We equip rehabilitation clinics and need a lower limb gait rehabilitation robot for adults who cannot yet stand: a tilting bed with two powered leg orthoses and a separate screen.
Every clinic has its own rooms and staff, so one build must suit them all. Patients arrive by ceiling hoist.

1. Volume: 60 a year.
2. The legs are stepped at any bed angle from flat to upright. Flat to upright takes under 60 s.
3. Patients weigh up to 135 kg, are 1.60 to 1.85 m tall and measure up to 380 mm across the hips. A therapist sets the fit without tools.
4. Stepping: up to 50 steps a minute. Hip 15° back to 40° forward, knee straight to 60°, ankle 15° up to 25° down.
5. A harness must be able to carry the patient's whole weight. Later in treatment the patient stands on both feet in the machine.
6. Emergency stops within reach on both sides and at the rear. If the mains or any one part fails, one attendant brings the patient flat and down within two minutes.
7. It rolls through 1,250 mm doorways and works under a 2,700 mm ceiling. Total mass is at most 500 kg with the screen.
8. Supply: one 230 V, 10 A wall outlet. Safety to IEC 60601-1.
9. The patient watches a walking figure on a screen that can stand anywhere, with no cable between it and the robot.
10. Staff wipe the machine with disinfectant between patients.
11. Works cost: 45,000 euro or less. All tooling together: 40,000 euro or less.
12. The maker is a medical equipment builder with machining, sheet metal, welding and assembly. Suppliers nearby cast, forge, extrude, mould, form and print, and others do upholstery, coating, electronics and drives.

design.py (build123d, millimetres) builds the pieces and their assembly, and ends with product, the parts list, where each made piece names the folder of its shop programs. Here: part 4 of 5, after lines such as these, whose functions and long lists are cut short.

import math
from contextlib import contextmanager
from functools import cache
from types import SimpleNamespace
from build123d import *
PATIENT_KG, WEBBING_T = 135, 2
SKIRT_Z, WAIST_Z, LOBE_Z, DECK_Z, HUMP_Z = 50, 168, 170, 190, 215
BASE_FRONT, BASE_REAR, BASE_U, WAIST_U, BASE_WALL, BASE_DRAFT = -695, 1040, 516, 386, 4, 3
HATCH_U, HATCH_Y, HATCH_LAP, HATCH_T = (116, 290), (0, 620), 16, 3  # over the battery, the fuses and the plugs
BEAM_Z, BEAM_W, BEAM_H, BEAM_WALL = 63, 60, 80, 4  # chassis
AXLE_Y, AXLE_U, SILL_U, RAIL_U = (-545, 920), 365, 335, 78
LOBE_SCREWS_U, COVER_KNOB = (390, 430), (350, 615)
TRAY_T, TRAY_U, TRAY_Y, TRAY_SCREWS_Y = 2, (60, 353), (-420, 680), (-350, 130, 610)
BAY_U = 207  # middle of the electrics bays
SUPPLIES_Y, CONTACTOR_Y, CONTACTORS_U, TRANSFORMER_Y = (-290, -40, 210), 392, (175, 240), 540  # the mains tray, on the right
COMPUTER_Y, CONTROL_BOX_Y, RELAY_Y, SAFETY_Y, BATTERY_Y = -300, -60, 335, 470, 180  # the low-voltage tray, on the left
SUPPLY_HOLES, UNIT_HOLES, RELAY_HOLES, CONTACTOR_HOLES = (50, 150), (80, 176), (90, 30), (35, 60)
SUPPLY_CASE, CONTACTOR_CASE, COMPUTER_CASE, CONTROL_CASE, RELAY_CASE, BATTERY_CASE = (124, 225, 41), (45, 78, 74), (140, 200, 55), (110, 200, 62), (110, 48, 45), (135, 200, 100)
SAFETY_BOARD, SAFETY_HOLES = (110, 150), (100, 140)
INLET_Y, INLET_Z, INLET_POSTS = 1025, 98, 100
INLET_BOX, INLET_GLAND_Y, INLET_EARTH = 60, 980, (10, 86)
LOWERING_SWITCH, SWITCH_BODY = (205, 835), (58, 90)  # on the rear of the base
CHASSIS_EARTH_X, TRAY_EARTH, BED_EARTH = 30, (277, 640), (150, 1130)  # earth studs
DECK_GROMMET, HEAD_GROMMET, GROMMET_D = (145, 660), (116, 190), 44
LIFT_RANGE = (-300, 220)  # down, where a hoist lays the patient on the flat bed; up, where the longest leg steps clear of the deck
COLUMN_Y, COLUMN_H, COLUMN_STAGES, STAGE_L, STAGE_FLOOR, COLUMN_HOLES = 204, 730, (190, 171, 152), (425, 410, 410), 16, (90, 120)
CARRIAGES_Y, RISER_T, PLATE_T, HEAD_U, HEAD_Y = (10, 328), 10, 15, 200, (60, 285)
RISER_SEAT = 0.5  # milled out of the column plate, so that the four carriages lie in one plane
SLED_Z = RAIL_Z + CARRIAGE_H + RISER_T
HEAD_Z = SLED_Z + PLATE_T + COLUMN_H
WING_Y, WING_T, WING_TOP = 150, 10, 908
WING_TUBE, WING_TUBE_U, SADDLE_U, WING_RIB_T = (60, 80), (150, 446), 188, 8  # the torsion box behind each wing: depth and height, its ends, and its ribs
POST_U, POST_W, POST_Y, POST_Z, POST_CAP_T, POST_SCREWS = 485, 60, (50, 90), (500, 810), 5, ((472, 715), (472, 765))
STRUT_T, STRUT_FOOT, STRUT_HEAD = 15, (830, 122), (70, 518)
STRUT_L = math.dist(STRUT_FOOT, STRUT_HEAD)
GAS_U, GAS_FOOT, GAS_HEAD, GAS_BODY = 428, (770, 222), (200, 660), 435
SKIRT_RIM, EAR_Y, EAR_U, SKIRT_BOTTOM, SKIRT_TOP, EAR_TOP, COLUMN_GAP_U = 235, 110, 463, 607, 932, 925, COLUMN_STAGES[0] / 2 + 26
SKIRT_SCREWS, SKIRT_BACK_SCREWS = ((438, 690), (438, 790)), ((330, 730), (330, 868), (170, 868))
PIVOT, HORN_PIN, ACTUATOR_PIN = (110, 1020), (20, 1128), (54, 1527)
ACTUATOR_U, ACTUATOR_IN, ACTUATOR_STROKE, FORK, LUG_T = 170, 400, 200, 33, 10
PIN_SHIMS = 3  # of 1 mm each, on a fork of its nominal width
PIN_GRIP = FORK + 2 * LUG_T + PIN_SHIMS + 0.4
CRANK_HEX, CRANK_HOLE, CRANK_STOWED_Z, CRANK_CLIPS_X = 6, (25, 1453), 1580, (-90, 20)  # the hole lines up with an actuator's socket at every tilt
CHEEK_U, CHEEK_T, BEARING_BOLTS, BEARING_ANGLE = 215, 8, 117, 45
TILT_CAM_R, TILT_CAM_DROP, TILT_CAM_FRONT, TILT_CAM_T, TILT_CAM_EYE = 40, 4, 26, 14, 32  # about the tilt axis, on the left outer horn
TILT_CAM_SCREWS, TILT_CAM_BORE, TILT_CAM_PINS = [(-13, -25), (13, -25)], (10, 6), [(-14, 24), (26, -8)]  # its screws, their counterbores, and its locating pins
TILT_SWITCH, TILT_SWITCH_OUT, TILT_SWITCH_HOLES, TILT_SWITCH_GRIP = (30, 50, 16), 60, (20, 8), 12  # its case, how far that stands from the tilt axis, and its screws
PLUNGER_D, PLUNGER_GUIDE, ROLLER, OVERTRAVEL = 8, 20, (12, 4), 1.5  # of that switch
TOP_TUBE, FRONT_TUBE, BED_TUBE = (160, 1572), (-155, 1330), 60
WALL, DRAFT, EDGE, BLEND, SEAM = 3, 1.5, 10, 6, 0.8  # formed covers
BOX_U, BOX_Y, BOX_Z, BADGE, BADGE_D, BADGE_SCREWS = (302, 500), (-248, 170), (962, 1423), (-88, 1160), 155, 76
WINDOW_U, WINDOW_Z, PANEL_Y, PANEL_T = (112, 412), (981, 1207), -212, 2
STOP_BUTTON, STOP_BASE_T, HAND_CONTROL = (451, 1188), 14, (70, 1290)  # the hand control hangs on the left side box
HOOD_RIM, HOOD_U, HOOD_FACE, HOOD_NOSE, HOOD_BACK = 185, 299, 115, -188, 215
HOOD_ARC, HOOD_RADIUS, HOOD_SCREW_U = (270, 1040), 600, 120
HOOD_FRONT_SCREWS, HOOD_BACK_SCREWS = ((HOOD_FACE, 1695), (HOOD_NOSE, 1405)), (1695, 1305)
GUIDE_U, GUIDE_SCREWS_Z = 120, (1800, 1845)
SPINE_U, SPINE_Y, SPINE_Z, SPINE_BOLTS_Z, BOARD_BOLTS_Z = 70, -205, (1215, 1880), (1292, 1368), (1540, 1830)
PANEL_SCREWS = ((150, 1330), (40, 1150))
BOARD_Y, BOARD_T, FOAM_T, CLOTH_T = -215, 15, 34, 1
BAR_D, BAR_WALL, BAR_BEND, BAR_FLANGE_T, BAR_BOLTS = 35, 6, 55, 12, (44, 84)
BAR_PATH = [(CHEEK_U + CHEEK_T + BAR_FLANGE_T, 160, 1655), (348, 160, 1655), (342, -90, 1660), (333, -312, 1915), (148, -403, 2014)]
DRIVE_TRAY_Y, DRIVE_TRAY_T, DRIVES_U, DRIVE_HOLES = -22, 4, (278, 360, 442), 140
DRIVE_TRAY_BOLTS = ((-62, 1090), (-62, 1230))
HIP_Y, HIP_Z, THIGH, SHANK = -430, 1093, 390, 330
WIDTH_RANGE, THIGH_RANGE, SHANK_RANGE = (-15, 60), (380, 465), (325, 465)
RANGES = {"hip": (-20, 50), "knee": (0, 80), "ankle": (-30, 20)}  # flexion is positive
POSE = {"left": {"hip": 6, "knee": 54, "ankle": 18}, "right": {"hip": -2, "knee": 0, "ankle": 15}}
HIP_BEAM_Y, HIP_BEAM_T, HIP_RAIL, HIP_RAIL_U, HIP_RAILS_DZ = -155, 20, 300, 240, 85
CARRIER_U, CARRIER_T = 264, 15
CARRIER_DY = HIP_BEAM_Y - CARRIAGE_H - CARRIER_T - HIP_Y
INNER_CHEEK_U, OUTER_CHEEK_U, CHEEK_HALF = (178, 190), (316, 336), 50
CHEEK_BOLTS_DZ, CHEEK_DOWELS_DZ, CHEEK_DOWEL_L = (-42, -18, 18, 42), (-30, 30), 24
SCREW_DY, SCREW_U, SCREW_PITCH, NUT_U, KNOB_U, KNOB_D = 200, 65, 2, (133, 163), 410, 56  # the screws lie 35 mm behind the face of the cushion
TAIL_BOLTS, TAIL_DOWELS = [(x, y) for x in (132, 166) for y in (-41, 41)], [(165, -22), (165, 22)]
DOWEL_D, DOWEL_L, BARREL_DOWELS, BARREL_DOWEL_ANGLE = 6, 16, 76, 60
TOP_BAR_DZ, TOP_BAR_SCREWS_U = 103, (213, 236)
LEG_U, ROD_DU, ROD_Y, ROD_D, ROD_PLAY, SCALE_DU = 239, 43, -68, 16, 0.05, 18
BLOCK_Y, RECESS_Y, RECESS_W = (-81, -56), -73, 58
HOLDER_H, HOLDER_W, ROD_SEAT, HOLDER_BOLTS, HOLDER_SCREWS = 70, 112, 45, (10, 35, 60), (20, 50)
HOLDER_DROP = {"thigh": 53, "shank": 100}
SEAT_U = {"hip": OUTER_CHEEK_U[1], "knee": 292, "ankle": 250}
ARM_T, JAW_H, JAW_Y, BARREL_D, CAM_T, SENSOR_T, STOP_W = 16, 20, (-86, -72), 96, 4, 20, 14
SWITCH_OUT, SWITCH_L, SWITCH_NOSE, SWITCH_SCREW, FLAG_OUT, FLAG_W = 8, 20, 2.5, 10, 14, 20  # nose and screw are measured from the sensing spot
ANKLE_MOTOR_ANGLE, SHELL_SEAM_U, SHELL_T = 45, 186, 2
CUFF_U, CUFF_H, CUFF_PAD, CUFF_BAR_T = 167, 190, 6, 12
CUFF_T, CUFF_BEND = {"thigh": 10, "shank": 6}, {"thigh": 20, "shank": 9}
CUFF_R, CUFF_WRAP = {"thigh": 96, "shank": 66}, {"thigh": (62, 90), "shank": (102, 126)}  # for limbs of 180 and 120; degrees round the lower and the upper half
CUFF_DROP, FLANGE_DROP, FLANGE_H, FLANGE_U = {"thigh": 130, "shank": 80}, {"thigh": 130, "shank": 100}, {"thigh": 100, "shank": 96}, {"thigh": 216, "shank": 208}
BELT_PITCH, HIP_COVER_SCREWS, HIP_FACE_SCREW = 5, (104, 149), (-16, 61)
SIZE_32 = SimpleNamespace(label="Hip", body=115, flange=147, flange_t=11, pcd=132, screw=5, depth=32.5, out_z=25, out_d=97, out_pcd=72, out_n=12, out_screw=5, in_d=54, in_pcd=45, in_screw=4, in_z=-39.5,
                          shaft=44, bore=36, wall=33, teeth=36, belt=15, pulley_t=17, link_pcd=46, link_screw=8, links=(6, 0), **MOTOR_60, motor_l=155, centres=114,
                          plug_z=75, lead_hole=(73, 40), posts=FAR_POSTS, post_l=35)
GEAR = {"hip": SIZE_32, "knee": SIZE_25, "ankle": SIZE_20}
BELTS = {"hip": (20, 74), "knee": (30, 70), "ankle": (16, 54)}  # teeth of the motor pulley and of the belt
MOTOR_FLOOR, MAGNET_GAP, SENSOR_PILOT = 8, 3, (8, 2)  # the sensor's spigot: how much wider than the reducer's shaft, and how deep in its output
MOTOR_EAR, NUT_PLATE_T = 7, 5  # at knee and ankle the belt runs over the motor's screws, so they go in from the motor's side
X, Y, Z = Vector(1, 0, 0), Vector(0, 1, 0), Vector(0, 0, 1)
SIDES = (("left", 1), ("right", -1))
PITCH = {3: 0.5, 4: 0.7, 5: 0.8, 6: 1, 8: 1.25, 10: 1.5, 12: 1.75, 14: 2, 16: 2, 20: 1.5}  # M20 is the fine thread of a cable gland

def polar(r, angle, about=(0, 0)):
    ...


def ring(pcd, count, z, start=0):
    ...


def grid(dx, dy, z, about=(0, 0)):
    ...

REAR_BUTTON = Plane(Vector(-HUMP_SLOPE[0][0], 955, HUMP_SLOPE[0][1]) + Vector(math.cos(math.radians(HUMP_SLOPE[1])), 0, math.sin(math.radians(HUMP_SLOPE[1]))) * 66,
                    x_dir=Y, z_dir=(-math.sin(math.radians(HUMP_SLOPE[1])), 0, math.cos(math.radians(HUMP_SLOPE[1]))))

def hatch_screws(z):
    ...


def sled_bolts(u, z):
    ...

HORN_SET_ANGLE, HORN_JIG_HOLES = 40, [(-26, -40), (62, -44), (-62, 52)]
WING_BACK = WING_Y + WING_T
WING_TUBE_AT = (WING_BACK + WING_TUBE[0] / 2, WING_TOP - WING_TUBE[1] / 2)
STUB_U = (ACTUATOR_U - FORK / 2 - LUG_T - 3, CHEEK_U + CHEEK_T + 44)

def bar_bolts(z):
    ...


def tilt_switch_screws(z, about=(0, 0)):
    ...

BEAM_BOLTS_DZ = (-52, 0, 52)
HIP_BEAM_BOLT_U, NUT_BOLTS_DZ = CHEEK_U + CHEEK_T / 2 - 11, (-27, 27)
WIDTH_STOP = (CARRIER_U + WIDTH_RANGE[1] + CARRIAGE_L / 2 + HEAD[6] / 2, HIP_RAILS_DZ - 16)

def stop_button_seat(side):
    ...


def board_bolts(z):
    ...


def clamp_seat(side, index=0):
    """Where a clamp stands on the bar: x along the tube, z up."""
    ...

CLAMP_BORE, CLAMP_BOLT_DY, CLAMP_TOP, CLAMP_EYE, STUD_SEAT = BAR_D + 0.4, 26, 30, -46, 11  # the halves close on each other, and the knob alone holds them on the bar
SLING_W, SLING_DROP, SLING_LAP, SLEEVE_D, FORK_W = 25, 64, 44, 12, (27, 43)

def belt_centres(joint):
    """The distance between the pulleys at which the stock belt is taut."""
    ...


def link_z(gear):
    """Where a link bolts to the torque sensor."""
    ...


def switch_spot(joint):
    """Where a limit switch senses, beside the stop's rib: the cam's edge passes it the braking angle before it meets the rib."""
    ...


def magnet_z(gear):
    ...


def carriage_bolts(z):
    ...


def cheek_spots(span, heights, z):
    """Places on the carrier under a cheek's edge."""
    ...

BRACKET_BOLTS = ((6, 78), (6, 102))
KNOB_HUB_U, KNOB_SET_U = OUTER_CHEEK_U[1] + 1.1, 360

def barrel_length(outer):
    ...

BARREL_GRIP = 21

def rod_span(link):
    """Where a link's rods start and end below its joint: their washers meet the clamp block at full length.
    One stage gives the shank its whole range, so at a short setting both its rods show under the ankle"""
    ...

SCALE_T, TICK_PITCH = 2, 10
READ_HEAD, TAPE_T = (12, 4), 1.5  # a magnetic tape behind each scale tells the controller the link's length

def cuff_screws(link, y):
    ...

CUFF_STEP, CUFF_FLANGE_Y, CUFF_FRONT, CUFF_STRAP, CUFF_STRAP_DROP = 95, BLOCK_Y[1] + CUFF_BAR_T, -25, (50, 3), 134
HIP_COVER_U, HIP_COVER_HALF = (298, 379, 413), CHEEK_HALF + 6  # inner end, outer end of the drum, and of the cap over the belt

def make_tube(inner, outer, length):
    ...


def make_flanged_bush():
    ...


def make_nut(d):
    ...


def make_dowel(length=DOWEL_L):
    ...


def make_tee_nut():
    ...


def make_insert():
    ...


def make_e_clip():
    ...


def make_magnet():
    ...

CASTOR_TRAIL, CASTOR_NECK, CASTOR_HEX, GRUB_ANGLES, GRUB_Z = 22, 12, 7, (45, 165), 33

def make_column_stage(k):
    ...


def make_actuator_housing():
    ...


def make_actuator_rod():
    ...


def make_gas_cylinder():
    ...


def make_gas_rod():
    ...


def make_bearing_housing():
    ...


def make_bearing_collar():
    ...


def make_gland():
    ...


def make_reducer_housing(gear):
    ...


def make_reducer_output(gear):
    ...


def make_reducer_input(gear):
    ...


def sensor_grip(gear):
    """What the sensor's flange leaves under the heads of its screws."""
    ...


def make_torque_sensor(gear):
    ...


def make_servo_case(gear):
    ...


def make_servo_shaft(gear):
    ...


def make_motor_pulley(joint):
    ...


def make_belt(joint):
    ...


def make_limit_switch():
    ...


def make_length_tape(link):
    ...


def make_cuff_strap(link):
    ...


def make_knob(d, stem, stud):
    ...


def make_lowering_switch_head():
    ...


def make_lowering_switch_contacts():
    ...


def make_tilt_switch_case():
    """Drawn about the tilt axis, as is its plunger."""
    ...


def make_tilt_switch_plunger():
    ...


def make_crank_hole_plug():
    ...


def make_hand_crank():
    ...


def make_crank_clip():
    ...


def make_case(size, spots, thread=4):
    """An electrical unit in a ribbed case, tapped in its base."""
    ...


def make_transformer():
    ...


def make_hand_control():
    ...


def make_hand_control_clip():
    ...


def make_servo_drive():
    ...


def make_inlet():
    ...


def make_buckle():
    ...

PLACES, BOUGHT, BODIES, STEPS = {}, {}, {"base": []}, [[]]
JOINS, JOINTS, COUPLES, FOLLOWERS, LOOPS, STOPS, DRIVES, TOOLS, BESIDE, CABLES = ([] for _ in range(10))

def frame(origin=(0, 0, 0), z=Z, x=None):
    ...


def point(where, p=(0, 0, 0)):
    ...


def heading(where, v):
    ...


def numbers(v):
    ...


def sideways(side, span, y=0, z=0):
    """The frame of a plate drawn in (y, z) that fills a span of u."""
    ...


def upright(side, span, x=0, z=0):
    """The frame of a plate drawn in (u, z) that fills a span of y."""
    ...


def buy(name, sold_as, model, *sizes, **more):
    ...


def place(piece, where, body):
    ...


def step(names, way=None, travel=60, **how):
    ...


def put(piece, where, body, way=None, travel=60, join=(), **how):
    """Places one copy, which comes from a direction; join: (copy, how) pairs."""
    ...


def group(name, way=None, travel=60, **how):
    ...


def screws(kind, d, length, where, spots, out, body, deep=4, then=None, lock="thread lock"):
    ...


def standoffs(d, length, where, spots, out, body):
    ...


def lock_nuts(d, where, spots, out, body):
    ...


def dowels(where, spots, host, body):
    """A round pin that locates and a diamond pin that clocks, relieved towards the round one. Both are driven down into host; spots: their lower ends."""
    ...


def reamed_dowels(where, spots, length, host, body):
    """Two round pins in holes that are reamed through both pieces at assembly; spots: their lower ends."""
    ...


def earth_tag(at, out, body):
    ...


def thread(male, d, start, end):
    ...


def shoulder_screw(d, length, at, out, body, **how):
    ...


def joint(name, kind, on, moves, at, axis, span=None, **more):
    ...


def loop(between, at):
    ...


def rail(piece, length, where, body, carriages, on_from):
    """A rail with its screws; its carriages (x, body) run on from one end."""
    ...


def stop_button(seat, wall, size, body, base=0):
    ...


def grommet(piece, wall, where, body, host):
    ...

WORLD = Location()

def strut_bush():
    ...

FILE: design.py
def build_electrics():
    under = BEAM_Z - TRAY_T

    def unit(name, sold, size, spots, u, y, grams, finish, turn=0):
        put(buy(name, sold, make_case, size, grid(*spots, 0), material="aluminium 5052-H32", finish=finish, grams=grams), Pos(u, y, BEAM_Z) * Rot(0, 0, turn), "base", Z, 10)
        screws("Button", 4, 6, WORLD, grid(*spots, under, (u, y)), -Z, "base")

    def earth_stud(s):
        screws("Button", 4, 8, WORLD, [(s * TRAY_EARTH[0], TRAY_EARTH[1], under)], -Z, "base")
        earth_tag((s * TRAY_EARTH[0], TRAY_EARTH[1], BEAM_Z), Z, "base")
        put(buy("Earth nut", "ISO4032 M4", make_nut, 4), Pos(s * TRAY_EARTH[0], TRAY_EARTH[1], BEAM_Z + 1), "base", Z, 14)

    earth_tag((CHASSIS_EARTH_X, AXLE_Y[1], BEAM_Z + BEAM_H), Z, "base")
    screws("Button", 4, 6, WORLD, [(CHASSIS_EARTH_X, AXLE_Y[1], BEAM_Z + BEAM_H + 1)], Z, "base")
    # Fuses, battery and plugs lie under the hatch. With its leads unplugged there, a tray drops out on six screws once the base is jacked up.
    with group("supply tray", -Z, 130):
        put("Supply tray", frame((0, 0, under), Z, Y), "base")
        unit("Brake chopper", "regenerative clamp 56 V with 200 W resistor, in a ribbed case", SUPPLY_CASE, SUPPLY_HOLES, -BAY_U, SUPPLIES_Y[0], 900, "aluminium", 180)
        for y, (volts, amps) in zip(SUPPLIES_Y[1:], ((48, 21), (24, 35))):
            unit(f"Power supply {volts} V", f"medical switch-mode supply 230 V to {volts} V, {amps} A, closed case", SUPPLY_CASE, SUPPLY_HOLES, -BAY_U, y, 1300, "aluminium", 180)
        for u in CONTACTORS_U:
            unit("Contactor", "contactor 230 V 16 A, 24 V DC coil with suppressor, mirror contact to IEC 60947-4-1", CONTACTOR_CASE, CONTACTOR_HOLES, -u, CONTACTOR_Y, 300, "grey plastic")
        put(buy("Isolating transformer", "medical isolating transformer 230 V 1500 VA, potted toroid with thermal fuse and mains filter", make_transformer, material="electrical steel M400-50A", finish="black plastic", grams=12500),
            Pos(-BAY_U, TRANSFORMER_Y, BEAM_Z), "base", Z, 10)
        screws("Cap", 8, 16, WORLD, [(-BAY_U, TRANSFORMER_Y, under)], -Z, "base")
        earth_stud(-1)
    with group("control tray", -Z, 130):
        put("Control tray", frame((0, 0, under), Z, Y), "base")
        unit("Control computer", "fanless control computer 24 V 30 W with CANopen and wireless link", COMPUTER_CASE, UNIT_HOLES, BAY_U, COMPUTER_Y, 1700, "dark grey paint", 180)
        unit("Actuator controller", "control box for three 24 V actuators, 10 A each, synchronising, CANopen, two-channel enable, position limits, socket for a hand control",
             CONTROL_CASE, UNIT_HOLES, BAY_U, CONTROL_BOX_Y, 900, "grey plastic", 180)
        unit("Safety relay", "emergency stop relay 24 V, two channels, force-guided contacts, monitored reset and feedback loop, PL e", RELAY_CASE, RELAY_HOLES, BAY_U, RELAY_Y, 250, "yellow plastic", 180)
        unit("Lowering battery", "back-up battery unit 24 V, 7 Ah sealed lead block changed through the lid, charger, outlets fused 35 A, 25 A and 10 A", BATTERY_CASE, UNIT_HOLES, BAY_U, BATTERY_Y, 5600, "black plastic")
        posts = lambda z: grid(*SAFETY_HOLES, z, (BAY_U, SAFETY_Y))
        standoffs(3, 12, WORLD, posts(BEAM_Z), Z, "base")
        step([place(buy("Board nut", "ISO4032 M3", make_nut, 3), frame(p, -Z), "base") for p in posts(under)], -Z, 10)
        put("Safety board", Pos(BAY_U, SAFETY_Y, BEAM_Z + 12), "base", Z, 10)
        screws("Button", 3, 6, WORLD, posts(BEAM_Z + 13.6), Z, "base")
        earth_stud(1)
    screws("Button", 4, 8, WORLD, [(s * u, y, under) for s in (-1, 1) for u in (RAIL_U, SILL_U) for y in TRAY_SCREWS_Y], -Z, "base")
    rear, plate = AXLE_Y[1] + BEAM_H / 2, frame((0, INLET_Y, INLET_Z), Y, X)
    earth_tag((INLET_EARTH[0], rear, INLET_EARTH[1]), Y, "base")
    screws("Button", 4, 6, WORLD, [(INLET_EARTH[0], rear + 1, INLET_EARTH[1])], Y, "base")
    put(buy("Inlet gland", "cable gland M20 x 1.5, cable 7 to 13 mm, nylon, IP68", make_gland, material="PA6", finish="black plastic", grams=10, threads=[thread(True, 20, (0, 0, 0), (0, 0, -8))]),
        Pos(0, INLET_GLAND_Y, INLET_Z + INLET_BOX / 2), "base", Z, 12)
    standoffs(4, INLET_Y - round(rear), WORLD, [(s * INLET_POSTS / 2, rear, INLET_Z) for s in (-1, 1)], Y, "base")
    put("Inlet plate", plate, "base", Y, 10)
    screws("Button", 4, 8, plate, [(s * INLET_POSTS / 2, 0, 3) for s in (-1, 1)], Z, "base")
    put(buy("Mains inlet", "medical mains entry module C14, 250 V 10 A, two-pole switch and two fuses", make_inlet, material="PA6 V0", finish="black plastic", grams=30), plate * Pos(0, 0, 3), "base", Y, 30)
    screws("Button", 3, 6, plate, [(s * 20, 0, 6) for s in (-1, 1)], Z, "base")
    with group("base cover", Z, 220):
        put("Base cover", WORLD, "base")
        stop_button(REAR_BUTTON.location, BASE_WALL, 40, "base")
        sold = "rotary cam switch 32 A, 6-pole change-over 1-0-2 with spring return and guard collar, 22 mm mounting, plate 64 x 64"
        put(buy("Lowering switch head", sold, make_lowering_switch_head, material="PC", finish="yellow plastic", grams=45, threads=[thread(True, 22, (0, 0, 0), (0, 0, -20))]), Pos(*LOWERING_SWITCH, HUMP_Z), "base", Z, 25)
        put(buy("Lowering switch contacts", sold, make_lowering_switch_contacts, material="PA6", finish="black plastic", grams=260), Pos(*LOWERING_SWITCH, HUMP_Z - BASE_WALL), "base", -Z, 18)
        grommet("Deck grommet", BASE_WALL, Pos(*DECK_GROMMET, DECK_Z), "base", "Base cover-1")
        for p in hatch_screws(DECK_Z - BASE_WALL):
            put(buy("Hatch insert", "flanged press-in insert M4 x 4, knurled", make_insert, material="brass C360", finish="brass"), frame(p, -Z), "base", -Z, 8, [("Base cover-1", "press")])
    put("Service hatch", Pos(0, 0, DECK_Z), "base", Z, 10)
    screws("Button", 4, 8, WORLD, hatch_screws(DECK_Z + HATCH_T), Z, "base")
    screws("Button", 6, 16, WORLD, [(s * u, AXLE_Y[0], LOBE_Z) for s in (-1, 1) for u in LOBE_SCREWS_U], Z, "base")
    knob = buy("Cover knob", "stainless star knob 50, M8 x 20 stud, long stem", make_knob, 50, 38, 20, material="stainless steel 304", finish="chrome", grams=190, threads=[thread(True, 8, (0, 0, 0), (0, 0, -20))])
    step([place(knob, Pos(s * COVER_KNOB[0], COVER_KNOB[1], WAIST_Z), "base") for s in (-1, 1)], Z, 25)


def link_frame(u, foot, head):
    """z runs from one pin to the other, and y along the pins."""
    way = Vector(0, head[0] - foot[0], head[1] - foot[1]).normalized()
    return frame((u, *foot), way, X.cross(way))


def horn_spans():
    return [(ACTUATOR_U - FORK / 2 - LUG_T, ACTUATOR_U - FORK / 2), (ACTUATOR_U + FORK / 2, ACTUATOR_U + FORK / 2 + LUG_T)]


def lifted(foot, head, dz):
    """Length and angle of a link from the base to the lift frame, once that has risen by dz; the struts fix how far it runs back."""
    back = STRUT_FOOT[0] - STRUT_HEAD[0] - math.sqrt(STRUT_L ** 2 - (STRUT_HEAD[1] + dz - STRUT_FOOT[1]) ** 2)
    y, z = foot[0] - head[0] - back, head[1] + dz - foot[1]
    return SimpleNamespace(back=back, length=math.hypot(y, z), angle=-math.degrees(math.atan2(z, y)))


def swept(foot, head, what):
    """The range that the lift gives it, with a little to spare."""
    low, high = sorted(getattr(lifted(foot, head, dz), what) - getattr(lifted(foot, head, 0), what) for dz in LIFT_RANGE)
    return math.floor(low - 1), math.ceil(high + 1)


def build_gas_spring(side, s):
    """The gas springs take the play out of the struts and the column, and only some 130 N of its load."""
    spring, sold = link_frame(s * GAS_U, GAS_FOOT, GAS_HEAD), "gas spring 10 / 22 with eyes, 400 N, stroke 120, 780 long"
    step([place(buy("Gas spring cylinder", sold, make_gas_cylinder, material="mild steel S235", finish="black paint", grams=480), spring, side + " gas cylinder"),
          place(buy("Gas spring rod", sold, make_gas_rod, material="steel C45", finish="chrome", grams=240), spring, side + " gas rod")], Vector(0, 0.7, 0.7), 90)
    shoulder_screw(8, 12, (s * (GAS_U + 6), *GAS_FOOT), X * s, "base")
    shoulder_screw(8, 12, (s * (GAS_U + 6), *GAS_HEAD), X * s, "lift frame")
    joint(side + " gas cylinder", "hinge", "base", side + " gas cylinder", spring.position, X, swept(GAS_FOOT, GAS_HEAD, "angle"))
    joint(side + " gas rod", "slide", side + " gas cylinder", side + " gas rod", spring.position, heading(spring, Z), swept(GAS_FOOT, GAS_HEAD, "length"))
    loop([side + " gas rod", "lift frame"], (s * GAS_U, *GAS_HEAD))

def build_lift():
    sled, foot, (down, up) = Pos(0, COLUMN_Y, SLED_Z), SLED_Z + PLATE_T, LIFT_RANGE
    for _, s in SIDES:
        put("Riser", sled * Pos(s * RAIL_U, 0, -RISER_T), "sled", Z, 20)
    # The upright bed and patient hang ahead of the column, so it is sized by their moment and not by their weight.
    sold = (f"heavy three-stage lifting column, {COLUMN_STAGES[0]} mm square, electric linear actuator with 24 V motor, 6000 N, moment 2500 N m moving and 5000 at rest, 15 mm/s, stroke {up - down}, "
            "self-locking two-stage lead screw, Hall encoder, end switches, socket for a hand crank")
    with group("column", Z, 20):
        put("Column plate", sled, "sled")
        stages = [place(buy(f"Lifting column {name}", sold, make_column_stage, k, material="aluminium 6063-T6", finish="white paint", grams=grams), Pos(0, COLUMN_Y, foot + rise), body)
                  for k, (name, grams, rise, body) in enumerate((("foot", 9700, 0, "sled"), ("middle", 4800, STAGE_FLOOR + 2 - down / 2, "column middle"), ("head", 7000, COLUMN_H - STAGE_L[2], "lift frame")))]
        step(stages, Z, 10)
        screws("Countersunk", 10, 30, sled, grid(*COLUMN_HOLES, RISER_SEAT), -Z, "sled")
    screws("Cap", 5, 30, sled, sled_bolts(-RAIL_U, PLATE_T) + sled_bolts(RAIL_U, PLATE_T), Z, "sled")
    body = "lift frame"
    with group(body, Z, 320):
        head = put("Head plate", Pos(0, COLUMN_Y, HEAD_Z), body)
        for _, s in SIDES:  # each pair of horns is bored from its own end of the head plate, before the wings go on
            for span in horn_spans():
                put("Horn", sideways(s, span, *PIVOT), body, Z, 20, [(head, "weld")])
        for _, s in SIDES:
            wing = put("Wing", upright(s, (WING_Y, WING_Y + WING_T)), body, -Z, 20, [(head, "weld")])
            tube = put("Wing tube", Pos(s * sum(WING_TUBE_U) / 2, *WING_TUBE_AT) * Rot(0, 90 - 90 * s, 0), body, Y, 70, [(wing, "weld")])
            put("Wing saddle", sideways(s, (SADDLE_U, SADDLE_U + WING_RIB_T)), body, Y, 130, [(piece, "weld") for piece in (head, wing, tube)])
            put("Wing root rib", sideways(s, (WING_TUBE_U[0] - WING_RIB_T, WING_TUBE_U[0])), body, Y, 130, [(piece, "weld") for piece in (head, wing, tube)])
            put("Wing end rib", sideways(s, (WING_TUBE_U[1], WING_TUBE_U[1] + WING_RIB_T)), body, Y, 70, [(wing, "weld"), (tube, "weld")])
            put("Wing lug", sideways(s, (GAS_U - 6 - LUG_T, GAS_U - 6), *GAS_HEAD), body, Y, 20, [(wing, "weld")])
    screws("Cap", 10, 30, WORLD, grid(*COLUMN_HOLES, HEAD_Z + PLATE_T, (0, COLUMN_Y)), Z, body)
    cam = frame((horn_spans()[1][1], *PIVOT), X, Y)
    for p in TILT_CAM_PINS:
        put(buy("Dowel pin", f"ISO2338 {DOWEL_D}x{DOWEL_L}", make_dowel), cam * Pos(*p, -DOWEL_L / 2), body, X, 30, [("Horn-2", "press")])
    put("Tilt cam", cam, body, X, 20)
    screws("Cap", 5, 16, cam, [(*p, TILT_CAM_T - TILT_CAM_BORE[1]) for p in TILT_CAM_SCREWS], Z, body)  # with thread lock
    grommet("Head grommet", PLATE_T, Pos(*HEAD_GROMMET, HEAD_Z + PLATE_T), body, head)
    for side, s in SIDES:
        build_gas_spring(side, s)
    both = lambda spots, y: [(s * u, y, z) for s in (-1, 1) for u, z in spots]
    standoffs(5, WING_Y - EAR_Y - WALL, WORLD, both(SKIRT_SCREWS, WING_Y), -Y, body)
    put("Lower shroud", WORLD, body, -Y, 260)
    screws("Button", 5, 12, WORLD, both(SKIRT_SCREWS, EAR_Y), -Y, body)
    # Lift and tilt run only while a key of the hand control is held. The controller knows both from their encoders, and the legs from their encoders and length sensors.
    # It keeps heels and toes 40 mm from deck, column and shroud in every move and stride; the torque sensors stop a leg that meets anything all the same.
    # So the bed starts to tilt at its lowest, and rises meanwhile, only as far as the feet need; the legs' brakes are on. On the flat bed the lift stops 100 below its top, for the ceiling. Higher than that, the hips stay within 40 degrees forward at every tilt, as the lowering switch and the crank lay the bed flat past the controller. At the top the longest leg clears the deck by 42 mm on its toe.
    joint("column travel", "slide", "base", "sled", sled.position, Y, [lifted(STRUT_FOOT, STRUT_HEAD, dz).back for dz in LIFT_RANGE])
    joint("lift", "slide", "sled", body, (0, COLUMN_Y, HEAD_Z), Z, LIFT_RANGE, after={"tilt": 90})
    joint("column middle", "slide", "sled", "column middle", (0, COLUMN_Y, foot + STAGE_L[0]), Z, (down / 2, up / 2))
    COUPLES.append({"follows": "column middle", "drive": "lift", "ratio": 0.5, "between": [stages[1], stages[2]], "unit": True})
    DRIVES.append({"joint": "lift", "by": [stages[0], stages[2]], "rated": 6000, "peak": 6000, "speed": 15, "brake": True})  # its brake is the self-locking screw
    for side, s in SIDES:
        for u, z in POST_SCREWS:
            put("Post spacer", frame((s * u, POST_Y[1], z), Y), body, X * s, 30)
        fork = put(side.capitalize() + " post", Pos(s * POST_U, 0, 0), body, X * s, 70)
        put("Post cap", Pos(s * POST_U, 0, POST_Z[1]), body, Z, 10, [(fork, "glue")])
        screws("Cap", 8, 90, WORLD, [(s * u, WING_Y + WING_T, z) for u, z in POST_SCREWS], Y, body)
        along = Vector(0, STRUT_HEAD[0] - STRUT_FOOT[0], STRUT_HEAD[1] - STRUT_FOOT[1]).normalized()
        strut = frame((s * POST_U - STRUT_T / 2, *STRUT_FOOT), X, along)
        with group(side + " strut", path=[numbers(along * 150), [0, 0, -70]]):
            bar = put("Strut", strut, side + " strut")
            put(strut_bush(), strut * Pos(STRUT_L, 0, 0), side + " strut", X, 17, [(bar, "press")])
        shoulder_screw(12, 16, (s * (POST_U - STRUT_T / 2 - 16), *STRUT_FOOT), X * -s, side + " strut")
        shoulder_screw(12, 38, (s * (POST_U + POST_W / 2), *STRUT_HEAD), X * s, body)
        joint(side + " strut", "hinge", "base", side + " strut", (s * POST_U, *STRUT_FOOT), X, swept(STRUT_FOOT, STRUT_HEAD, "angle"))
        loop([side + " strut", body], (s * POST_U, *STRUT_HEAD))
    for spots, root in ((SKIRT_BACK_SCREWS[:1], WING_BACK), (SKIRT_BACK_SCREWS[1:], WING_BACK + WING_TUBE[0])):
        standoffs(5, SKIRT_RIM - root, WORLD, both(spots, root), Y, body)
    for _, s in SIDES:
        put("Lower back panel", upright(s, (SKIRT_RIM, SKIRT_RIM + WALL)), body, Y, 20)
    screws("Button", 5, 12, WORLD, both(SKIRT_BACK_SCREWS, SKIRT_RIM + WALL), Y, body)


def facing(y, z=0, x=0):
    """The frame of a plate whose top looks forward."""
    return frame((x, y, z), -Y, X)


def build_tilt_switch():
    """In series with the battery's way to the column. The cam forces it open, and lets it close only within 15 degrees of flat."""
    seat = frame((CHEEK_U, *PIVOT), -X, -Y)
    sold = "limit switch 30 x 50 x 16 with sprung roller plunger, 24 V DC 16 A, NC contact with positive opening to IEC 60947-5-1, opens at 1.5 mm, forced open at 3, with lead"
    plunger = place(buy("Tilt switch plunger", sold, make_tilt_switch_plunger, material="stainless steel 304", finish="stainless steel"), seat, "tilt switch plunger")
    step([place(buy("Tilt switch case", sold, make_tilt_switch_case, material="zinc", finish="red paint", grams=100), seat, "bed"), plunger], -X, 20)
    screws("Cap", 4, 20, seat, tilt_switch_screws(TILT_SWITCH_GRIP), Z, "bed")  # with thread lock
    joint("tilt switch", "slide", "bed", "tilt switch plunger", point(seat, (0, TILT_SWITCH_OUT, TILT_SWITCH[2] / 2)), Z, (-TILT_CAM_DROP, OVERTRAVEL))
    FOLLOWERS.append({"joint": "tilt switch", "between": [plunger, "Tilt cam-1"], "toward": -1})


def build_bed():
    body, outer, beam_back = "bed", CHEEK_U + CHEEK_T, HIP_BEAM_Y + HIP_BEAM_T
    with group("bed frame", Z, 260):
        tubes = [put("Bed tube", Pos(0, *TOP_TUBE), body)]
        cheeks = {s: put("Bed cheek", sideways(s, (CHEEK_U, outer)), body, X * s, 20, [(tubes[0], "weld")]) for _, s in SIDES}
        welds = [(cheek, "weld") for cheek in cheeks.values()]
        tubes.append(put("Bed tube", Pos(0, *FRONT_TUBE), body, -Y, 70, welds))
        for y, z in HOOD_FRONT_SCREWS:
            put("Cover bar", facing(y + WALL + 8, z), body, -Y, 20, welds)
        for z in HOOD_BACK_SCREWS:
            put("Cover bar", facing(HOOD_BACK - WALL, z), body, Y, 20, welds)
        put("Spine pad", facing(FRONT_TUBE[0] - BED_TUBE / 2, FRONT_TUBE[1]), body, -Y, 20, [(tubes[1], "weld")])
        for _, s in SIDES:
            put("Beam pad", frame((s * (CHEEK_U + CHEEK_T / 2), beam_back + LUG_T, HIP_Z), -Y, X * s), body, -Y, 20, [(cheeks[s], "weld")])
            for span in horn_spans():
                put("Actuator lug", sideways(s, span, *ACTUATOR_PIN), body, -Z, 70, [(tubes[0], "weld")])
        sold = "two-bolt flanged ball bearing, 30 bore, sealed, 19.5 kN"
        for _, s in SIDES:
            seat = frame((s * outer, *PIVOT), X * s, (0, *polar(1, BEARING_ANGLE)))
            collar = place(buy("Tilt bearing inner ring", sold, make_bearing_collar, material="bearing steel 100Cr6", finish="bright steel", grams=140), seat * Pos(0, 0, 2), "lift frame")
            step([place(buy("Tilt bearing housing", sold, make_bearing_housing, material="cast iron", finish="grey paint", grams=790), seat, body), collar], X * s, 20)
            screws("Hexagon", 14, 40, seat, ring(BEARING_BOLTS, 2, -CHEEK_T), -Z, body)
            lock_nuts(14, seat, ring(BEARING_BOLTS, 2, 14), Z, body)
        build_tilt_switch()
        earth_tag((CHEEK_U, *BED_EARTH), -X, body)
        screws("Button", 4, 8, WORLD, [(CHEEK_U - 1, *BED_EARTH)], -X, body)
    for _, s in SIDES:
        put("Tilt shaft", frame((0, *PIVOT), X * s), "lift frame", X * s, STUB_U[1] - STUB_U[0] + 5)
    for collar in PLACES["Tilt bearing inner ring"]:
        for angle in GRUB_ANGLES:
            screws("Set", 6, 5, collar, [(*polar(19.99, angle), GRUB_Z)], Vector(*polar(1, angle)), "lift frame", 25)
    screws("Set", 5, 20, WORLD, [(s * sum(span) / 2, *polar(34.99, HORN_SET_ANGLE, PIVOT)) for s in (-1, 1) for span in horn_spans()], Vector(0, *polar(1, HORN_SET_ANGLE)), "lift frame")
    sold, drawn = "electric linear actuator 24 V, 10000 N, 5 mm/s, stroke 200, Hall encoder, end switches, socket for a hand crank", math.dist(ACTUATOR_PIN, HORN_PIN) - ACTUATOR_IN
    for side, s in SIDES:
        ram = link_frame(s * ACTUATOR_U, ACTUATOR_PIN, HORN_PIN)
        parts = [place(buy("Tilt actuator housing", sold, make_actuator_housing, material="aluminium A380", finish="black paint", grams=3400), ram, side + " actuator"),
                 place(buy("Tilt actuator rod", sold, make_actuator_rod, material="stainless steel 304", finish="chrome", grams=1100), ram * Pos(0, 0, drawn), side + " actuator rod")]
        step(parts, path=[[0, -70, 0], [0, 0, 650]])
        for pin, holder in ((ACTUATOR_PIN, body), (HORN_PIN, "lift frame")):
            seat = frame((s * horn_spans()[0][0], *pin), X * -s, Y)
            for k in range(PIN_SHIMS):
                put(buy("Pin shim", "shim ring 12 x 18 x 1, steel, DIN 988", make_tube, 12.1, 18, 1, material="steel DC01", finish="bright steel"), seat * Pos(0, 0, k), holder, X * -s, 10)
            put("Actuator pin", seat * Pos(0, 0, PIN_SHIMS), holder, X * -s, 65)
            put(buy("Pin clip", "DIN6799 10", make_e_clip), seat * Pos(0, 0, PIN_SHIMS - PIN_GRIP - 1.25), holder, -Y, 20)
        joint(side + " actuator", "hinge", body, side + " actuator", ram.position, X, (-10, 10))
        joint(side + " actuator rod", "slide", side + " actuator", side + " actuator rod", ram.position, heading(ram, Z), (-drawn, ACTUATOR_STROKE - drawn))
        loop([side + " actuator rod", "lift frame"], (s * ACTUATOR_U, *HORN_PIN))
    joint("tilt", "hinge", "lift frame", body, (0, *PIVOT), -X, (0, 90))
    DRIVES.append({"joint": "tilt", "by": parts, "rated": 1900, "peak": 1900, "speed": 2.2, "brake": True})
    beam = facing(beam_back, HIP_Z)
    with group("hip beam", -Y, 20):
        put("Hip beam", beam, body)
        blocks = {s: [rail("Hip rail", HIP_RAIL, beam * Pos(s * HIP_RAIL_U, v * HIP_RAILS_DZ, HIP_BEAM_T), body, [(s * (CARRIER_U - HIP_RAIL_U), side + " carrier")], s)[0] for v in (1, -1)] for side, s in SIDES}
        stops = dict(zip((1, -1), screws("Cap", 6, 12, beam, [(s * WIDTH_STOP[0], WIDTH_STOP[1], HIP_BEAM_T) for _, s in SIDES], Z, body)))
    screws("Cap", 8, 30, beam, [(s * HIP_BEAM_BOLT_U, dz, HIP_BEAM_T) for s in (-1, 1) for dz in BEAM_BOLTS_DZ], Z, body)
    for side, s in SIDES:
        STOPS.append({"joint": side + " hip width", "at": WIDTH_RANGE[1], "between": [blocks[s][0], stops[s]]})
        put("Drive tray", frame((s * outer, DRIVE_TRAY_Y - 59 - DRIVE_TRAY_T, BADGE[1]), X * s, Y), body, X * s, 220)
        screws("Cap", 6, 12, WORLD, [(s * (outer + DRIVE_TRAY_T), *p) for p in DRIVE_TRAY_BOLTS], X * s, body)
        for u in DRIVES_U:
            seat = frame((s * u, DRIVE_TRAY_Y, BADGE[1]), Y, Z)
            name, amps = ("Hip servo drive", "20 A, 40 A peak") if u == DRIVES_U[0] else ("Servo drive", "10 A, 30 A peak")
            put(buy(name, f"servo drive 48 V, {amps}, CANopen, safe torque off, brake output", make_servo_drive, material="aluminium 6063-T6", finish="black paint", grams=420), seat, body, Y, 20)
            screws("Cap", 4, 8, seat, [(v * DRIVE_HOLES / 2, 0, 3) for v in (-1, 1)], Z, body)
    with group("harness bar", Z, 140):
        bar = put("Harness bar", WORLD, body)
        for _, s in SIDES:
            put("Bar flange", sideways(s, (outer, outer + BAR_FLANGE_T), *BAR_PATH[0][1:]), body, X * -s, 20, [(bar, "weld")])
    for _, s in SIDES:
        screws("Cap", 10, 20, WORLD, [(s * CHEEK_U, y, z) for y, z, _ in bar_bolts(0)], X * -s, body)
    with group("upper shroud", -Y, 380):
        hood = put("Upper shroud", WORLD, body)
        for _, s in SIDES:
            put("Strap hook", Pos(s * GUIDE_U, HOOD_FACE, 0), body, -Y, 20)
            screws("Tapping", 3.9, 13, WORLD, [(s * GUIDE_U, HOOD_FACE + WALL, z) for z in GUIDE_SCREWS_Z], Y, body)
            lean = math.radians(DRAFT)
            wall = HOOD_U - (HOOD_RIM - BAR_PATH[0][1]) * math.tan(lean)
            put("Bar collar", frame((s * wall, *BAR_PATH[0][1:]), (s * math.cos(lean), -math.sin(lean), 0), (s * math.sin(lean), math.cos(lean), 0)), body, X * s, 10, [(hood, "glue")])
            put("Bar buffer", facing(HOOD_FACE, 1645, s * 264), body, -Y, 20, [(hood, "glue")])
    screws("Button", 5, 12, WORLD, [(s * HOOD_SCREW_U, y, z) for s in (-1, 1) for y, z in HOOD_FRONT_SCREWS], -Y, body)
    back = put("Upper back cover", WORLD, body, Y, 40)
    screws("Button", 5, 12, WORLD, [(s * HOOD_SCREW_U, HOOD_BACK, z) for s in (-1, 1) for z in HOOD_BACK_SCREWS], Y, body)
    for _, s in SIDES:
        put(buy("Crank hole plug", f"snap-in blanking plug for a {CRANK_HOLE[0]} hole in a {WALL} mm wall", make_crank_hole_plug, material="LDPE", finish="white plastic"), frame((s * ACTUATOR_U, HOOD_BACK, CRANK_HOLE[1]), Y), body, Y, 10, [(back, "snap")])
    stowed = frame((0, HOOD_BACK + 10, CRANK_STOWED_Z), Y, -X)
    clip = buy("Crank clip", "self-adhesive spring clip for an 8 mm rod", make_crank_clip, material="PA6", finish="white plastic")
    clips = [put(clip, stowed * Pos(x, 0, 0), body, Y, 10, [(back, "glue")]) for x in CRANK_CLIPS_X]
    put(buy("Hand crank", f"hand crank, {CRANK_HEX} mm hexagon, reach 200, throw 80", make_hand_crank, material="steel C45", finish="zinc steel", grams=150), stowed, body, -X, 200, [(c, "clamp") for c in clips])
    for side, s in SIDES:
        with group(side + " side box", X * s, 215):
            box = put(side.capitalize() + " side box", WORLD, body)
            stop_button(stop_button_seat(s).location, WALL, 72, body, STOP_BASE_T)
        screws("Countersunk", 4, 8, WORLD, [(s * BOX_U[1], y, z) for y, z, _ in grid(BADGE_SCREWS, BADGE_SCREWS, 0, BADGE)], X * s, body)
        put("Screw disc", frame((s * BOX_U[1], *BADGE), X * s), body, X * s, 10, [(box, "glue")])  # on adhesive film
        if side == "left":
            seat = frame((BOX_U[1], *HAND_CONTROL), X, Y)
            clip = put(buy("Hand control clip", "self-adhesive spring clip for a hand control", make_hand_control_clip, material="PC-ABS", finish="white plastic", grams=14), seat, body, X, 10, [(box, "glue")])
            put(buy("Hand control", "wired hold-to-run hand control, six keys and a key switch, spiral cord", make_hand_control, material="ABS", finish="grey plastic", grams=180), seat, body, X, 25, [(clip, "clamp")])
        put("Spine", Pos(s * SPINE_U, SPINE_Y, 0), body, -Y, 30)
        screws("Cap", 8, 16, WORLD, [(s * SPINE_U, SPINE_Y + 8, z) for z in SPINE_BOLTS_Z], -Y, body)
    for (u, z), root in zip(PANEL_SCREWS, (SPINE_Y + 10, HIP_BEAM_Y)):
        standoffs(4, root - PANEL_Y - PANEL_T, WORLD, [(s * u, root, z) for s in (-1, 1)], -Y, body)
    put("Front panel", frame((0, PANEL_Y, 0), Y, -Z), body, -Y, 140)
    screws("Button", 4, 8, WORLD, [(s * u, PANEL_Y, z) for s in (-1, 1) for u, z in PANEL_SCREWS], -Y, body)


def build_backrest():
    body, back = "bed", facing(BOARD_Y)
    with group("backrest", -Y, 30):
        board = put("Backrest board", back, body)
        for p in board_bolts(BOARD_T):
            nut = buy("Tee nut", "tee nut M6 x 12", make_tee_nut, material="mild steel S235", finish="zinc steel", grams=4.4)
            put(nut, back * Pos(*p), body, -Y, 16, [(board, "press")])  # driven in on its prongs
        foam = put("Backrest foam", back, body, -Y, 20, [(board, "glue")])
        put("Backrest cover", back, body, -Y, 60, [(board, "glue"), (foam, "glue")])
    screws("Cap", 6, 12, back, board_bolts(-2), -Z, body, 26)
    TOOLS.append({"on": board, "at": [0, HIP_Y + 30, HIP_Z + 150], "payload_kg": PATIENT_KG})  # the patient's centre of mass, which harness and backrest bear between them
    for side, s in SIDES:
        seat = clamp_seat(s).location * Pos(0, 0, (CLAMP_BORE - BAR_D) / 2)
        up, eye, fork = heading(seat, Z), CLAMP_EYE, FORK_W[1] / 2
        with group(f"{side} bar clamp", -up, 25):
            put("Clamp saddle", seat, body)
            with group(f"{side} sling", -up, 30):
                buckle = put(buy("Strap buckle", f"forged harness buckle for {SLING_W} mm webbing, 15 kN", make_buckle, material="alloy steel 42CrMo4", finish="black paint", grams=70),
                             seat * Pos(-s * WEBBING_T / 2, 0, eye - SLING_DROP), body)
                strap = put("Harness strap", seat * frame((s * SLEEVE_D / 2, 0, eye - SLING_DROP + SLING_LAP), X * -s, -Z), body, join=[(buckle, "tie")], in_place="wound")  # and stitched shut
                sleeve = buy("Sling sleeve", f"spacer 8.2 x {SLEEVE_D} x {FORK_W[0]}", make_tube, 8.2, SLEEVE_D, FORK_W[0], material="stainless steel 304", finish="stainless steel")
                put(sleeve, seat * frame((0, -FORK_W[0] / 2, eye), Y), body, heading(seat, Y), 30, [(strap, "tie")])
            screws("Cap", 8, 55, seat, [(0, -fork, eye)], -Y, body)
            lock_nuts(8, seat, [(0, fork, eye)], Y, body)
        anchor, hook = point(seat, (0, fork + 2, eye + 18)), (s * GUIDE_U, HOOD_FACE - 34, GUIDE_SCREWS_Z[0] + 13)
        cable(12, "black fabric", Y, Y - Z, (body, WORLD, anchor, (s * 150, BOARD_Y - 30, 1954), (s * 142, BOARD_Y + 35, 1950), (s * GUIDE_U, HOOD_FACE - 75, GUIDE_SCREWS_Z[0] + 48), hook))  # a tether of flat webbing
        put("Clamp cap", seat, body, up, 25)
        screws("Cap", 6, 25, seat, [(0, v * CLAMP_BOLT_DY, 16) for v in (-1, 1)], Z, body)
        put(buy("Clamp knob", "star knob 32, M8 x 16 stud", make_knob, 32, 3, 16, material="PA6", finish="black plastic", grams=28, threads=[thread(True, 8, (0, 0, 0), (0, 0, -16))]),
            clamp_seat(s).location * Pos(0, 0, BAR_D / 2 - STUD_SEAT / 2 + 4 - 0.6 * PITCH[8] + 16), body, up, 20)


MOTOR_WAY = {"hip": Y, "knee": Z, "ankle": Vector(0, *polar(1, ANKLE_MOTOR_ANGLE))}
FLEXION = {"hip": -1, "knee": 1, "ankle": -1}  # about +x
# With the bed flat the longest leg, with a limb on it, asks 190 N m of the hip all the time, and 280 in a stride; the hip's brake holds 340.
# Half of the heaviest patient on one forefoot asks 71 N m of the ankle: its brake holds 86 while he stands, and its peak moves him.
UNITS = {
    "hip": SimpleNamespace(reducer="high-torque hollow unit 32, 100 to 1, 178 N m at 2000 rpm, 281 N m mean, 433 N m peak, bore 36", grams=(3060, 900, 400), ratio=100, rated=200, peak=350, sensor=(400, 360),
                           servo="600 W, 60 flange, 1.91 N m, 3000 rpm, with 1.9 N m spring brake, hand release and absolute encoder", torque=1.91, servo_grams=2000, screws=(25, 30, 25, 22), shaft="Hip"),
    "knee": SimpleNamespace(reducer="high-torque hollow unit 25, 100 to 1, 87 N m, 204 N m peak, bore 29", grams=(1428, 420, 200), ratio=100, rated=87, peak=200, sensor=(200, 210),
                            servo="400 W, 60 flange, 1.27 N m, 3000 rpm, with 1.3 N m spring brake, hand release and absolute encoder", torque=1.27, servo_grams=1600, screws=(20, 25, 20, 16), shaft="Long"),
    "ankle": SimpleNamespace(reducer="high-torque hollow unit 20, 120 to 1, 52 N m, 113 N m peak, bore 21", grams=(900, 260, 130), ratio=120, rated=52, peak=110, sensor=(120, 140),
                             servo="100 W, 40 flange, 0.32 N m, 3000 rpm, with 0.48 N m spring brake and absolute encoder", torque=0.32, servo_grams=650, screws=(16, 20, 20, 16), shaft="Short")}


def build_drive(side, s, name, fixed, moving, on, moves):
    """One joint's drive, on the bench, with thread lock on every screw. Returns its housing, its seat, and the face that the link bolts to."""
    gear, unit, axis, big = GEAR[name], UNITS[name], f"{side} {name}", name != "ankle"
    size, hand = gear.label, s if big else -s  # hand: the side of the motor's socket
    flange_screw, stop_screw, sensor_screw, pulley_screw = unit.screws
    seat, out = (f * frame((s * SEAT_U[name], 0, 0), X * -s, MOTOR_WAY[name]) for f in (fixed, moving))
    link = moving * frame((s * SEAT_U[name], 0, 0), X * -s, -Z)
    inward, centres, base = X * -s, belt_centres(name), gear.out_z - 6
    housing = put(f"{name.capitalize()} housing" if big else f"{side.capitalize()} ankle housing", seat, on)
    sold, rotor = "strain wave reducer, " + unit.reducer, seat * Rot(0, 0, 180 / gear.teeth)
    reducer = [place(buy(f"{size} reducer {part}", sold, model, gear, material="alloy steel 42CrMo4", finish=finish, grams=grams), where, body) for part, model, finish, grams, where, body in
               zip(("housing", "output", "input shaft"), (make_reducer_housing, make_reducer_output, make_reducer_input), ("grey steel", "bright steel", "bright steel"), unit.grams, (seat, out, rotor), (on, moves, axis + " input"))]
    step(reducer, inward, 40)
    screws("Cap", gear.screw, flange_screw, seat, ring(gear.pcd, 12, gear.flange_t)[2:-1], Z, on)
    put(f"{size} stop block", seat, on, inward, 20)
    screws("Cap", gear.screw, stop_screw, seat, [(*polar(gear.pcd / 2, a), base) for a in (-30, 0, 30)], Z, on)
    switch = buy("Limit switch", "flat inductive limit switch 24 V, NC, 8 x 5 x 20, senses at 2 mm", make_limit_switch, material="PBT-GF30", finish="orange plastic", grams=4)
    x, y = switch_spot(name)
    step([place(switch, seat * Pos(x, v * y, base) * Rot(0, 0, 90 - 90 * v), on) for v in (-1, 1)], inward, 14)
    screws("Countersunk", 3, 10, seat, [(x, v * (y + SWITCH_SCREW), base + 5) for v in (-1, 1)], Z, on)
    put(f"{name.capitalize()} cam", out * Pos(0, 0, gear.out_z + CAM_T / 2) * Rot(0 if s * FLEXION[name] < 0 else 180, 0, 0), moves, inward, 10)
    sensor = put(buy(f"{size} torque sensor", f"joint torque sensor {unit.sensor[0]} N m, flanged disc {gear.out_d} x 20 with spigot, 24 V, CAN", make_torque_sensor, gear, material="aluminium 7075-T6", finish="aluminium", grams=unit.sensor[1]),
                 link * Pos(0, 0, gear.out_z + CAM_T), moves, inward, 14)
    dowels(link, ring(gear.link_pcd, 2, link_z(gear) - DOWEL_L / 2, 90), sensor, moves)
    screws("Cap", gear.out_screw, sensor_screw, link, ring(gear.out_pcd, gear.out_n, gear.out_z + CAM_T + sensor_grip(gear)), Z, moves)
    driven = put(f"{size} pulley", seat * Pos(0, 0, gear.in_z), axis + " input", -inward, 10)
    screws("Cap", gear.in_screw, pulley_screw, rotor, ring(gear.in_pcd, 6, gear.in_z - gear.pulley_t), -Z, axis + " input")
    flange, plane = seat * Pos(centres, 0, MOTOR_FLOOR - gear.wall), gear.in_z - gear.pulley_t + gear.belt / 2 + 0.5
    sold = "servo motor 48 V " + unit.servo
    servo = [place(buy(f"{size} servo case", sold, make_servo_case, gear, material="aluminium 6063-T6", finish="black paint", grams=unit.servo_grams), flange * Rot(0, 0, 90 - 90 * hand), on),
             place(buy(f"{size} servo shaft", sold, make_servo_shaft, gear, material="steel C45", finish="bright steel"), flange, axis + " motor")]
    step(servo, inward, 55)
    if name == "hip":
        screws("Cap", gear.motor_screw, 16, flange, ring(gear.motor_pcd, 4, -MOTOR_FLOOR, 45), -Z, on)
    else:
        put(f"{size} nut plate", flange * Pos(0, 0, -MOTOR_FLOOR - NUT_PLATE_T), on, -inward, 30)
        screws("Cap", gear.motor_screw, 20, flange, ring(gear.motor_pcd, 4, MOTOR_EAR, 45), Z, on, gear.motor_l - 20)
    pulley = seat * Pos(centres, 0, plane)
    driver = put(buy(f"{name.capitalize()} motor pulley", f"timing pulley HTD 5M, {BELTS[name][0]} teeth, {gear.belt} mm belt, bore {gear.spindle}, keyway", make_motor_pulley, name, material="aluminium 6061-T6", finish="aluminium"),
                 pulley, axis + " motor", -inward, 20)
    screws("Set", 4, 5, pulley, [(0.01 - gear.spindle / 2 - 5, 0, 0)], -X, axis + " motor", 25)
    belt = put(buy(f"{name.capitalize()} belt", f"timing belt HTD 5M, 5 mm pitch, {gear.belt} wide, endless, {BELTS[name][1] * BELT_PITCH} long", make_belt, name, material="rubber", finish="black rubber", grams=gear.belt + 2, flexible=True),
               seat * Pos(0, 0, plane), on, in_place="wound")  # slipped on with the motor slid in, then tensioned
    standoffs(3, gear.post_l, seat, [(*p, -gear.wall) for p in gear.posts], -Z, on)
    put("Encoder board", seat * Pos(0, 0, -gear.wall - gear.post_l - 1.6), on, -inward, 10)
    screws("Button", 3, 6, seat, [(*p, -gear.wall - gear.post_l - 1.6) for p in gear.posts], -Z, on)
    about, now = X * FLEXION[name], POSE[side][name]
    wire_drive(name, now, seat, hand, on, moves)
    joint(axis, "hinge", on, moves, point(seat, (0, 0, gear.out_z)), about, [limit - now for limit in RANGES[name]])
    joint(axis + " input", "hinge", on, axis + " input", seat.position, about)
    joint(axis + " motor", "hinge", on, axis + " motor", flange.position, about)
    COUPLES.append({"follows": axis + " input", "drive": axis, "ratio": -unit.ratio, "between": [reducer[2], reducer[1]], "unit": True})
    COUPLES.append({"follows": axis + " motor", "drive": axis + " input", "between": [driver, driven], "belt": belt})
    ratio = unit.ratio * gear.teeth / BELTS[name][0]  # the gearing passes 65% of the torque
    DRIVES.append({"joint": axis, "by": servo, "rated": min(unit.rated, int(0.65 * unit.torque * ratio)), "peak": unit.peak, "speed": 3000 * 6 / ratio, "brake": True})
    return housing, seat, link * Pos(0, 0, link_z(gear))


def build_output(side, name, piece, where, face, body):
    """The piece that bolts to a torque sensor, with the encoder's shaft and magnet."""
    inward, gear = heading(face, Z), GEAR[name]
    with group(f"{side} {name} output", inward, 125):
        output = put(piece, where, body)
        shaft = put(UNITS[name].shaft + " encoder shaft", face, body, -inward, 14)
        put(buy("Encoder magnet", "MAGNET 6x3", make_magnet), face * Pos(0, 0, magnet_z(gear) - link_z(gear)), body, -inward, 6, [(shaft, "glue")])  # magnetised across
    return output

def build_hip(side, s, hip, thigh):
    body, moves, inward = side + " carrier", side + " thigh", X * -s
    at = lambda u, y, z: (s * u, y, z)
    housing, seat, face = build_drive(side, s, "hip", hip, thigh, body, moves)
    with group(side + " outer cheek", Y, 60):
        cheek = put("Outer cheek", hip * sideways(s, OUTER_CHEEK_U), body)
        bush = buy("Screw bush", "flanged bush 12 x 14 x 9", make_flanged_bush, material="phosphor bronze", finish="bronze", grams=4)
        for u, way in zip(OUTER_CHEEK_U, (inward, -inward)):
            put(bush, hip * frame(at(u, SCREW_DY, 0), way), body, way, 12, [(cheek, "press")])
    screws("Cap", 8, 40, seat, [(x, y, OUTER_CHEEK_U[1] - OUTER_CHEEK_U[0]) for x, y in TAIL_BOLTS], Z, body)
    reamed_dowels(seat, [(x, y, -DOWEL_L / 2) for x, y in TAIL_DOWELS], DOWEL_L, housing, body)
    build_output(side, "hip", "Outer barrel", face, face, moves)
    with group(side + " thigh arm", inward, 20):
        middle = thigh * frame(at(LEG_U, 0, 0), X, Y)
        thigh_arm = put("Thigh arm", middle, moves)
        for turn in (0, 180):
            dowels(middle * Rot(turn, 0, 0), ring(BARREL_DOWELS, 2, (ARM_T - DOWEL_L) / 2, 90 - BARREL_DOWEL_ANGLE), thigh_arm, moves)
    inner = face * Pos(0, 0, barrel_length(True) + ARM_T)
    barrel = put("Inner barrel", inner, moves, inward, 20)
    screws("Cap", SIZE_32.link_screw, 90, inner, ring(SIZE_32.link_pcd, 6, BARREL_GRIP), Z, moves)
    race = hip * frame(at(INNER_CHEEK_U[1], 0, 0), inward)
    with group(side + " inner cheek", inward, 80):
        plate = put("Inner cheek", hip * sideways(s, INNER_CHEEK_U), body)
        rings = [place(buy("Hip bearing outer ring", "BEARING 6002", make_tube, 20.4, 32, 9), race, body), place(buy("Hip bearing inner ring", "BEARING 6002", make_tube, 15, 20.4, 9), race, moves)]
        step(rings, -inward, 14)
        put("Hip cap", hip * frame(at(INNER_CHEEK_U[0], 0, 0), inward), body, inward, 8, [(plate, "glue")])
        bracket = hip * frame((0, BRACKET_BOLTS[0][0], 90), -Y, X * s)
        put("Bar bracket", bracket, body, -inward, 10)
        screws("Cap", 6, 20, hip, [at(INNER_CHEEK_U[0], *p) for p in BRACKET_BOLTS], inward, body)
    JOINS.extend([[rings[0], plate, "press"], [rings[1], barrel, "press"]])
    carrier = hip * frame(at(CARRIER_U, CARRIER_DY + CARRIER_T, 0), -Y, X * s)
    back = put("Hip carrier", carrier, body, Y, 20)
    put("Cable grip", hip * upright(s, (CARRIER_DY + 5, CARRIER_DY + CARRIER_T), s * CARRIER_U), body, Y, 20, [(back, "glue")])
    for span, size, host in ((OUTER_CHEEK_U, 8, cheek), (INNER_CHEEK_U, 6, plate)):  # the inner cheek is pinned where the bearing has centred it
        screws("Cap", size, 30, carrier, cheek_spots(span, CHEEK_BOLTS_DZ, 0), -Z, body)
        reamed_dowels(carrier * Rot(180, 0, 0), cheek_spots(span, CHEEK_DOWELS_DZ, -CARRIER_T - CHEEK_DOWEL_L / 2), CHEEK_DOWEL_L, host, body)
    spindle = hip * frame((0, SCREW_DY, 0), X * s, Z)
    screw = put("Width screw", spindle, side + " width knob", inward, 250)
    nut = put("Nut block", hip * frame(at(NUT_U[1], SCREW_DY, 0), inward, Y), "bed", inward, 105)
    put("Screw guard", hip * frame(at(NUT_U[0], SCREW_DY, 0), inward), "bed", inward, 85, [(nut, "glue")])
    put("Width knob", spindle, side + " width knob", -inward, 60)
    screws("Set", 5, 6, spindle, [(11.98, 0, KNOB_SET_U)], X, side + " width knob")
    joint(side + " hip width", "slide", "bed", body, carrier.position, X * s, WIDTH_RANGE, holds_by=[screw, nut])
    joint(side + " width knob", "hinge", body, side + " width knob", point(spindle, (0, 0, KNOB_U)), X * s, [limit * 360 / SCREW_PITCH for limit in WIDTH_RANGE])
    COUPLES.append({"follows": side + " hip width", "drive": side + " width knob", "ratio": SCREW_PITCH / 360, "between": [nut, screw]})
    STOPS.append({"joint": side + " hip width", "at": WIDTH_RANGE[0], "between": [plate, nut]})


def mount_leg(side, s, hip):
    body, hand = side + " carrier", hip * Rot(0, 90 - 90 * s, 0)  # the right hip is the left one upside down
    for v in (-1, 1):
        screws("Cap", 5, 20, PLACES["Hip carrier"][-1], [p for p in carriage_bolts(CARRIER_T) if p[1] * s * v > 0], Z, body, 16, [0, 0, v * 100])
    screws("Cap", 6, 25, hip, [(s * sum(NUT_U) / 2, HIP_BEAM_Y - HIP_Y - 12, dz) for dz in NUT_BOLTS_DZ], -Y, "bed")
    for piece, v in (("Upper hip cover", 1), ("Lower hip cover", -1)):
        put(piece, hand, body, heading(hand, Z * v), 80)
        screws("Button", 4, 16, hand, [(SEAT_U["hip"] + SIZE_32.wall / 2, y, v * HIP_COVER_HALF) for y in HIP_COVER_SCREWS], Z * v, body, 21, [0, -300, 0])
        screws("Button", 4, 16, hand, [(HIP_COVER_U[1], HIP_FACE_SCREW[0], v * HIP_FACE_SCREW[1])], X, body)
    put("Hip top bar", Pos(0, 0, TOP_BAR_DZ) * hand, body, -Y, 100)
    screws("Cap", 5, 20, hip, [(s * u, -10, TOP_BAR_DZ) for u in TOP_BAR_SCREWS_U], -Y, body, 60)


def build_link(side, s, link, where):
    """Rod holder, rods, scale and cuff bar of a thigh or shank."""
    body, top, name = f"{side} {link}", -HOLDER_DROP[link], link.capitalize()
    front, up, holder = heading(where, -Y), heading(where, Z), where * Pos(s * LEG_U, 0, top)
    put("Rod holder", holder, body, front, 20)
    screws("Cap", 6, 30, holder, [(0, RECESS_Y, -dz) for dz in HOLDER_BOLTS], -Y, body)
    rods = [put(name + " rod", where * Pos(s * (LEG_U + v * ROD_DU), ROD_Y, -rod_span(link)[1]), body, -up, ROD_SEAT + 5) for v in (1, -1)]
    screws("Cap", 8, 40, holder, [(v * ROD_DU, ROD_Y, 0) for v in (-1, 1)], Z, body)
    with group(f"{side} {link} scale", front, 20):
        strip = where * facing(RECESS_Y, 0, s * (LEG_U - SCALE_DU))
        scale = put(name + " scale", strip, body)
        put(buy(name + " length tape", f"absolute magnetic tape 10 x {TAPE_T}, self-adhesive, cut to length", make_length_tape, link, material="rubber", finish="black rubber", grams=7), strip, body, -front, 10, [(scale, "glue")])
    put(name + " cuff bar", where * frame((0, BLOCK_Y[1] + CUFF_BAR_T / 2, 0), Y * -s, X * s), body, -up, 75)
    for v, length in ((-1, 30), (1, 25)):
        screws("Cap", 5, length, holder, [(v * s * SCALE_DU, RECESS_Y - SCALE_T * (v < 0), -dz) for dz in HOLDER_SCREWS], -Y, body)
    return rods, scale


def build_cuff(side, s, link, where):
    body, top, face = f"{side} {link}", -CUFF_DROP[link], CUFF_U - CUFF_T[link]
    name = f"{side.capitalize()} {'thigh' if link == 'thigh' else 'cuff'}"
    with group(f"{side} {link} cuff", path=[numbers(heading(where, Y * 3)), [-s * 130, 0, 0]]):
        cuff = put(name + " shell", where * frame((s * FLANGE_U[link], CUFF_FLANGE_Y, top), Y, X * -s), body)
        put(name + " pad", where * frame((s * (face - CUFF_PAD), 0, top), X * s, Y), body, heading(where, Vector(-0.6 * s, -0.8, 0)), 20, [(cuff, "glue")])
        strap = buy(f"{link.capitalize()} cuff strap", f"back-to-back hook-and-loop strap {CUFF_STRAP[0]} x {800 if link == 'thigh' else 600}, with a self-adhesive anchor patch", make_cuff_strap, link,
                    material="fabric", finish="black fabric", grams=25, flexible=True)
        put(strap, where * frame((s * (face - CUFF_R[link]), 0, top - CUFF_STRAP_DROP - CUFF_STRAP[0] / 2), Z * s, X * s), body, join=[(cuff, "glue")], in_place="wound")
    screws("Button", 6, 20 if link == "thigh" else 16, where, [(s * u, y, z) for u, y, z in cuff_screws(link, CUFF_FLANGE_Y + CUFF_T[link])], Y, body, 20)
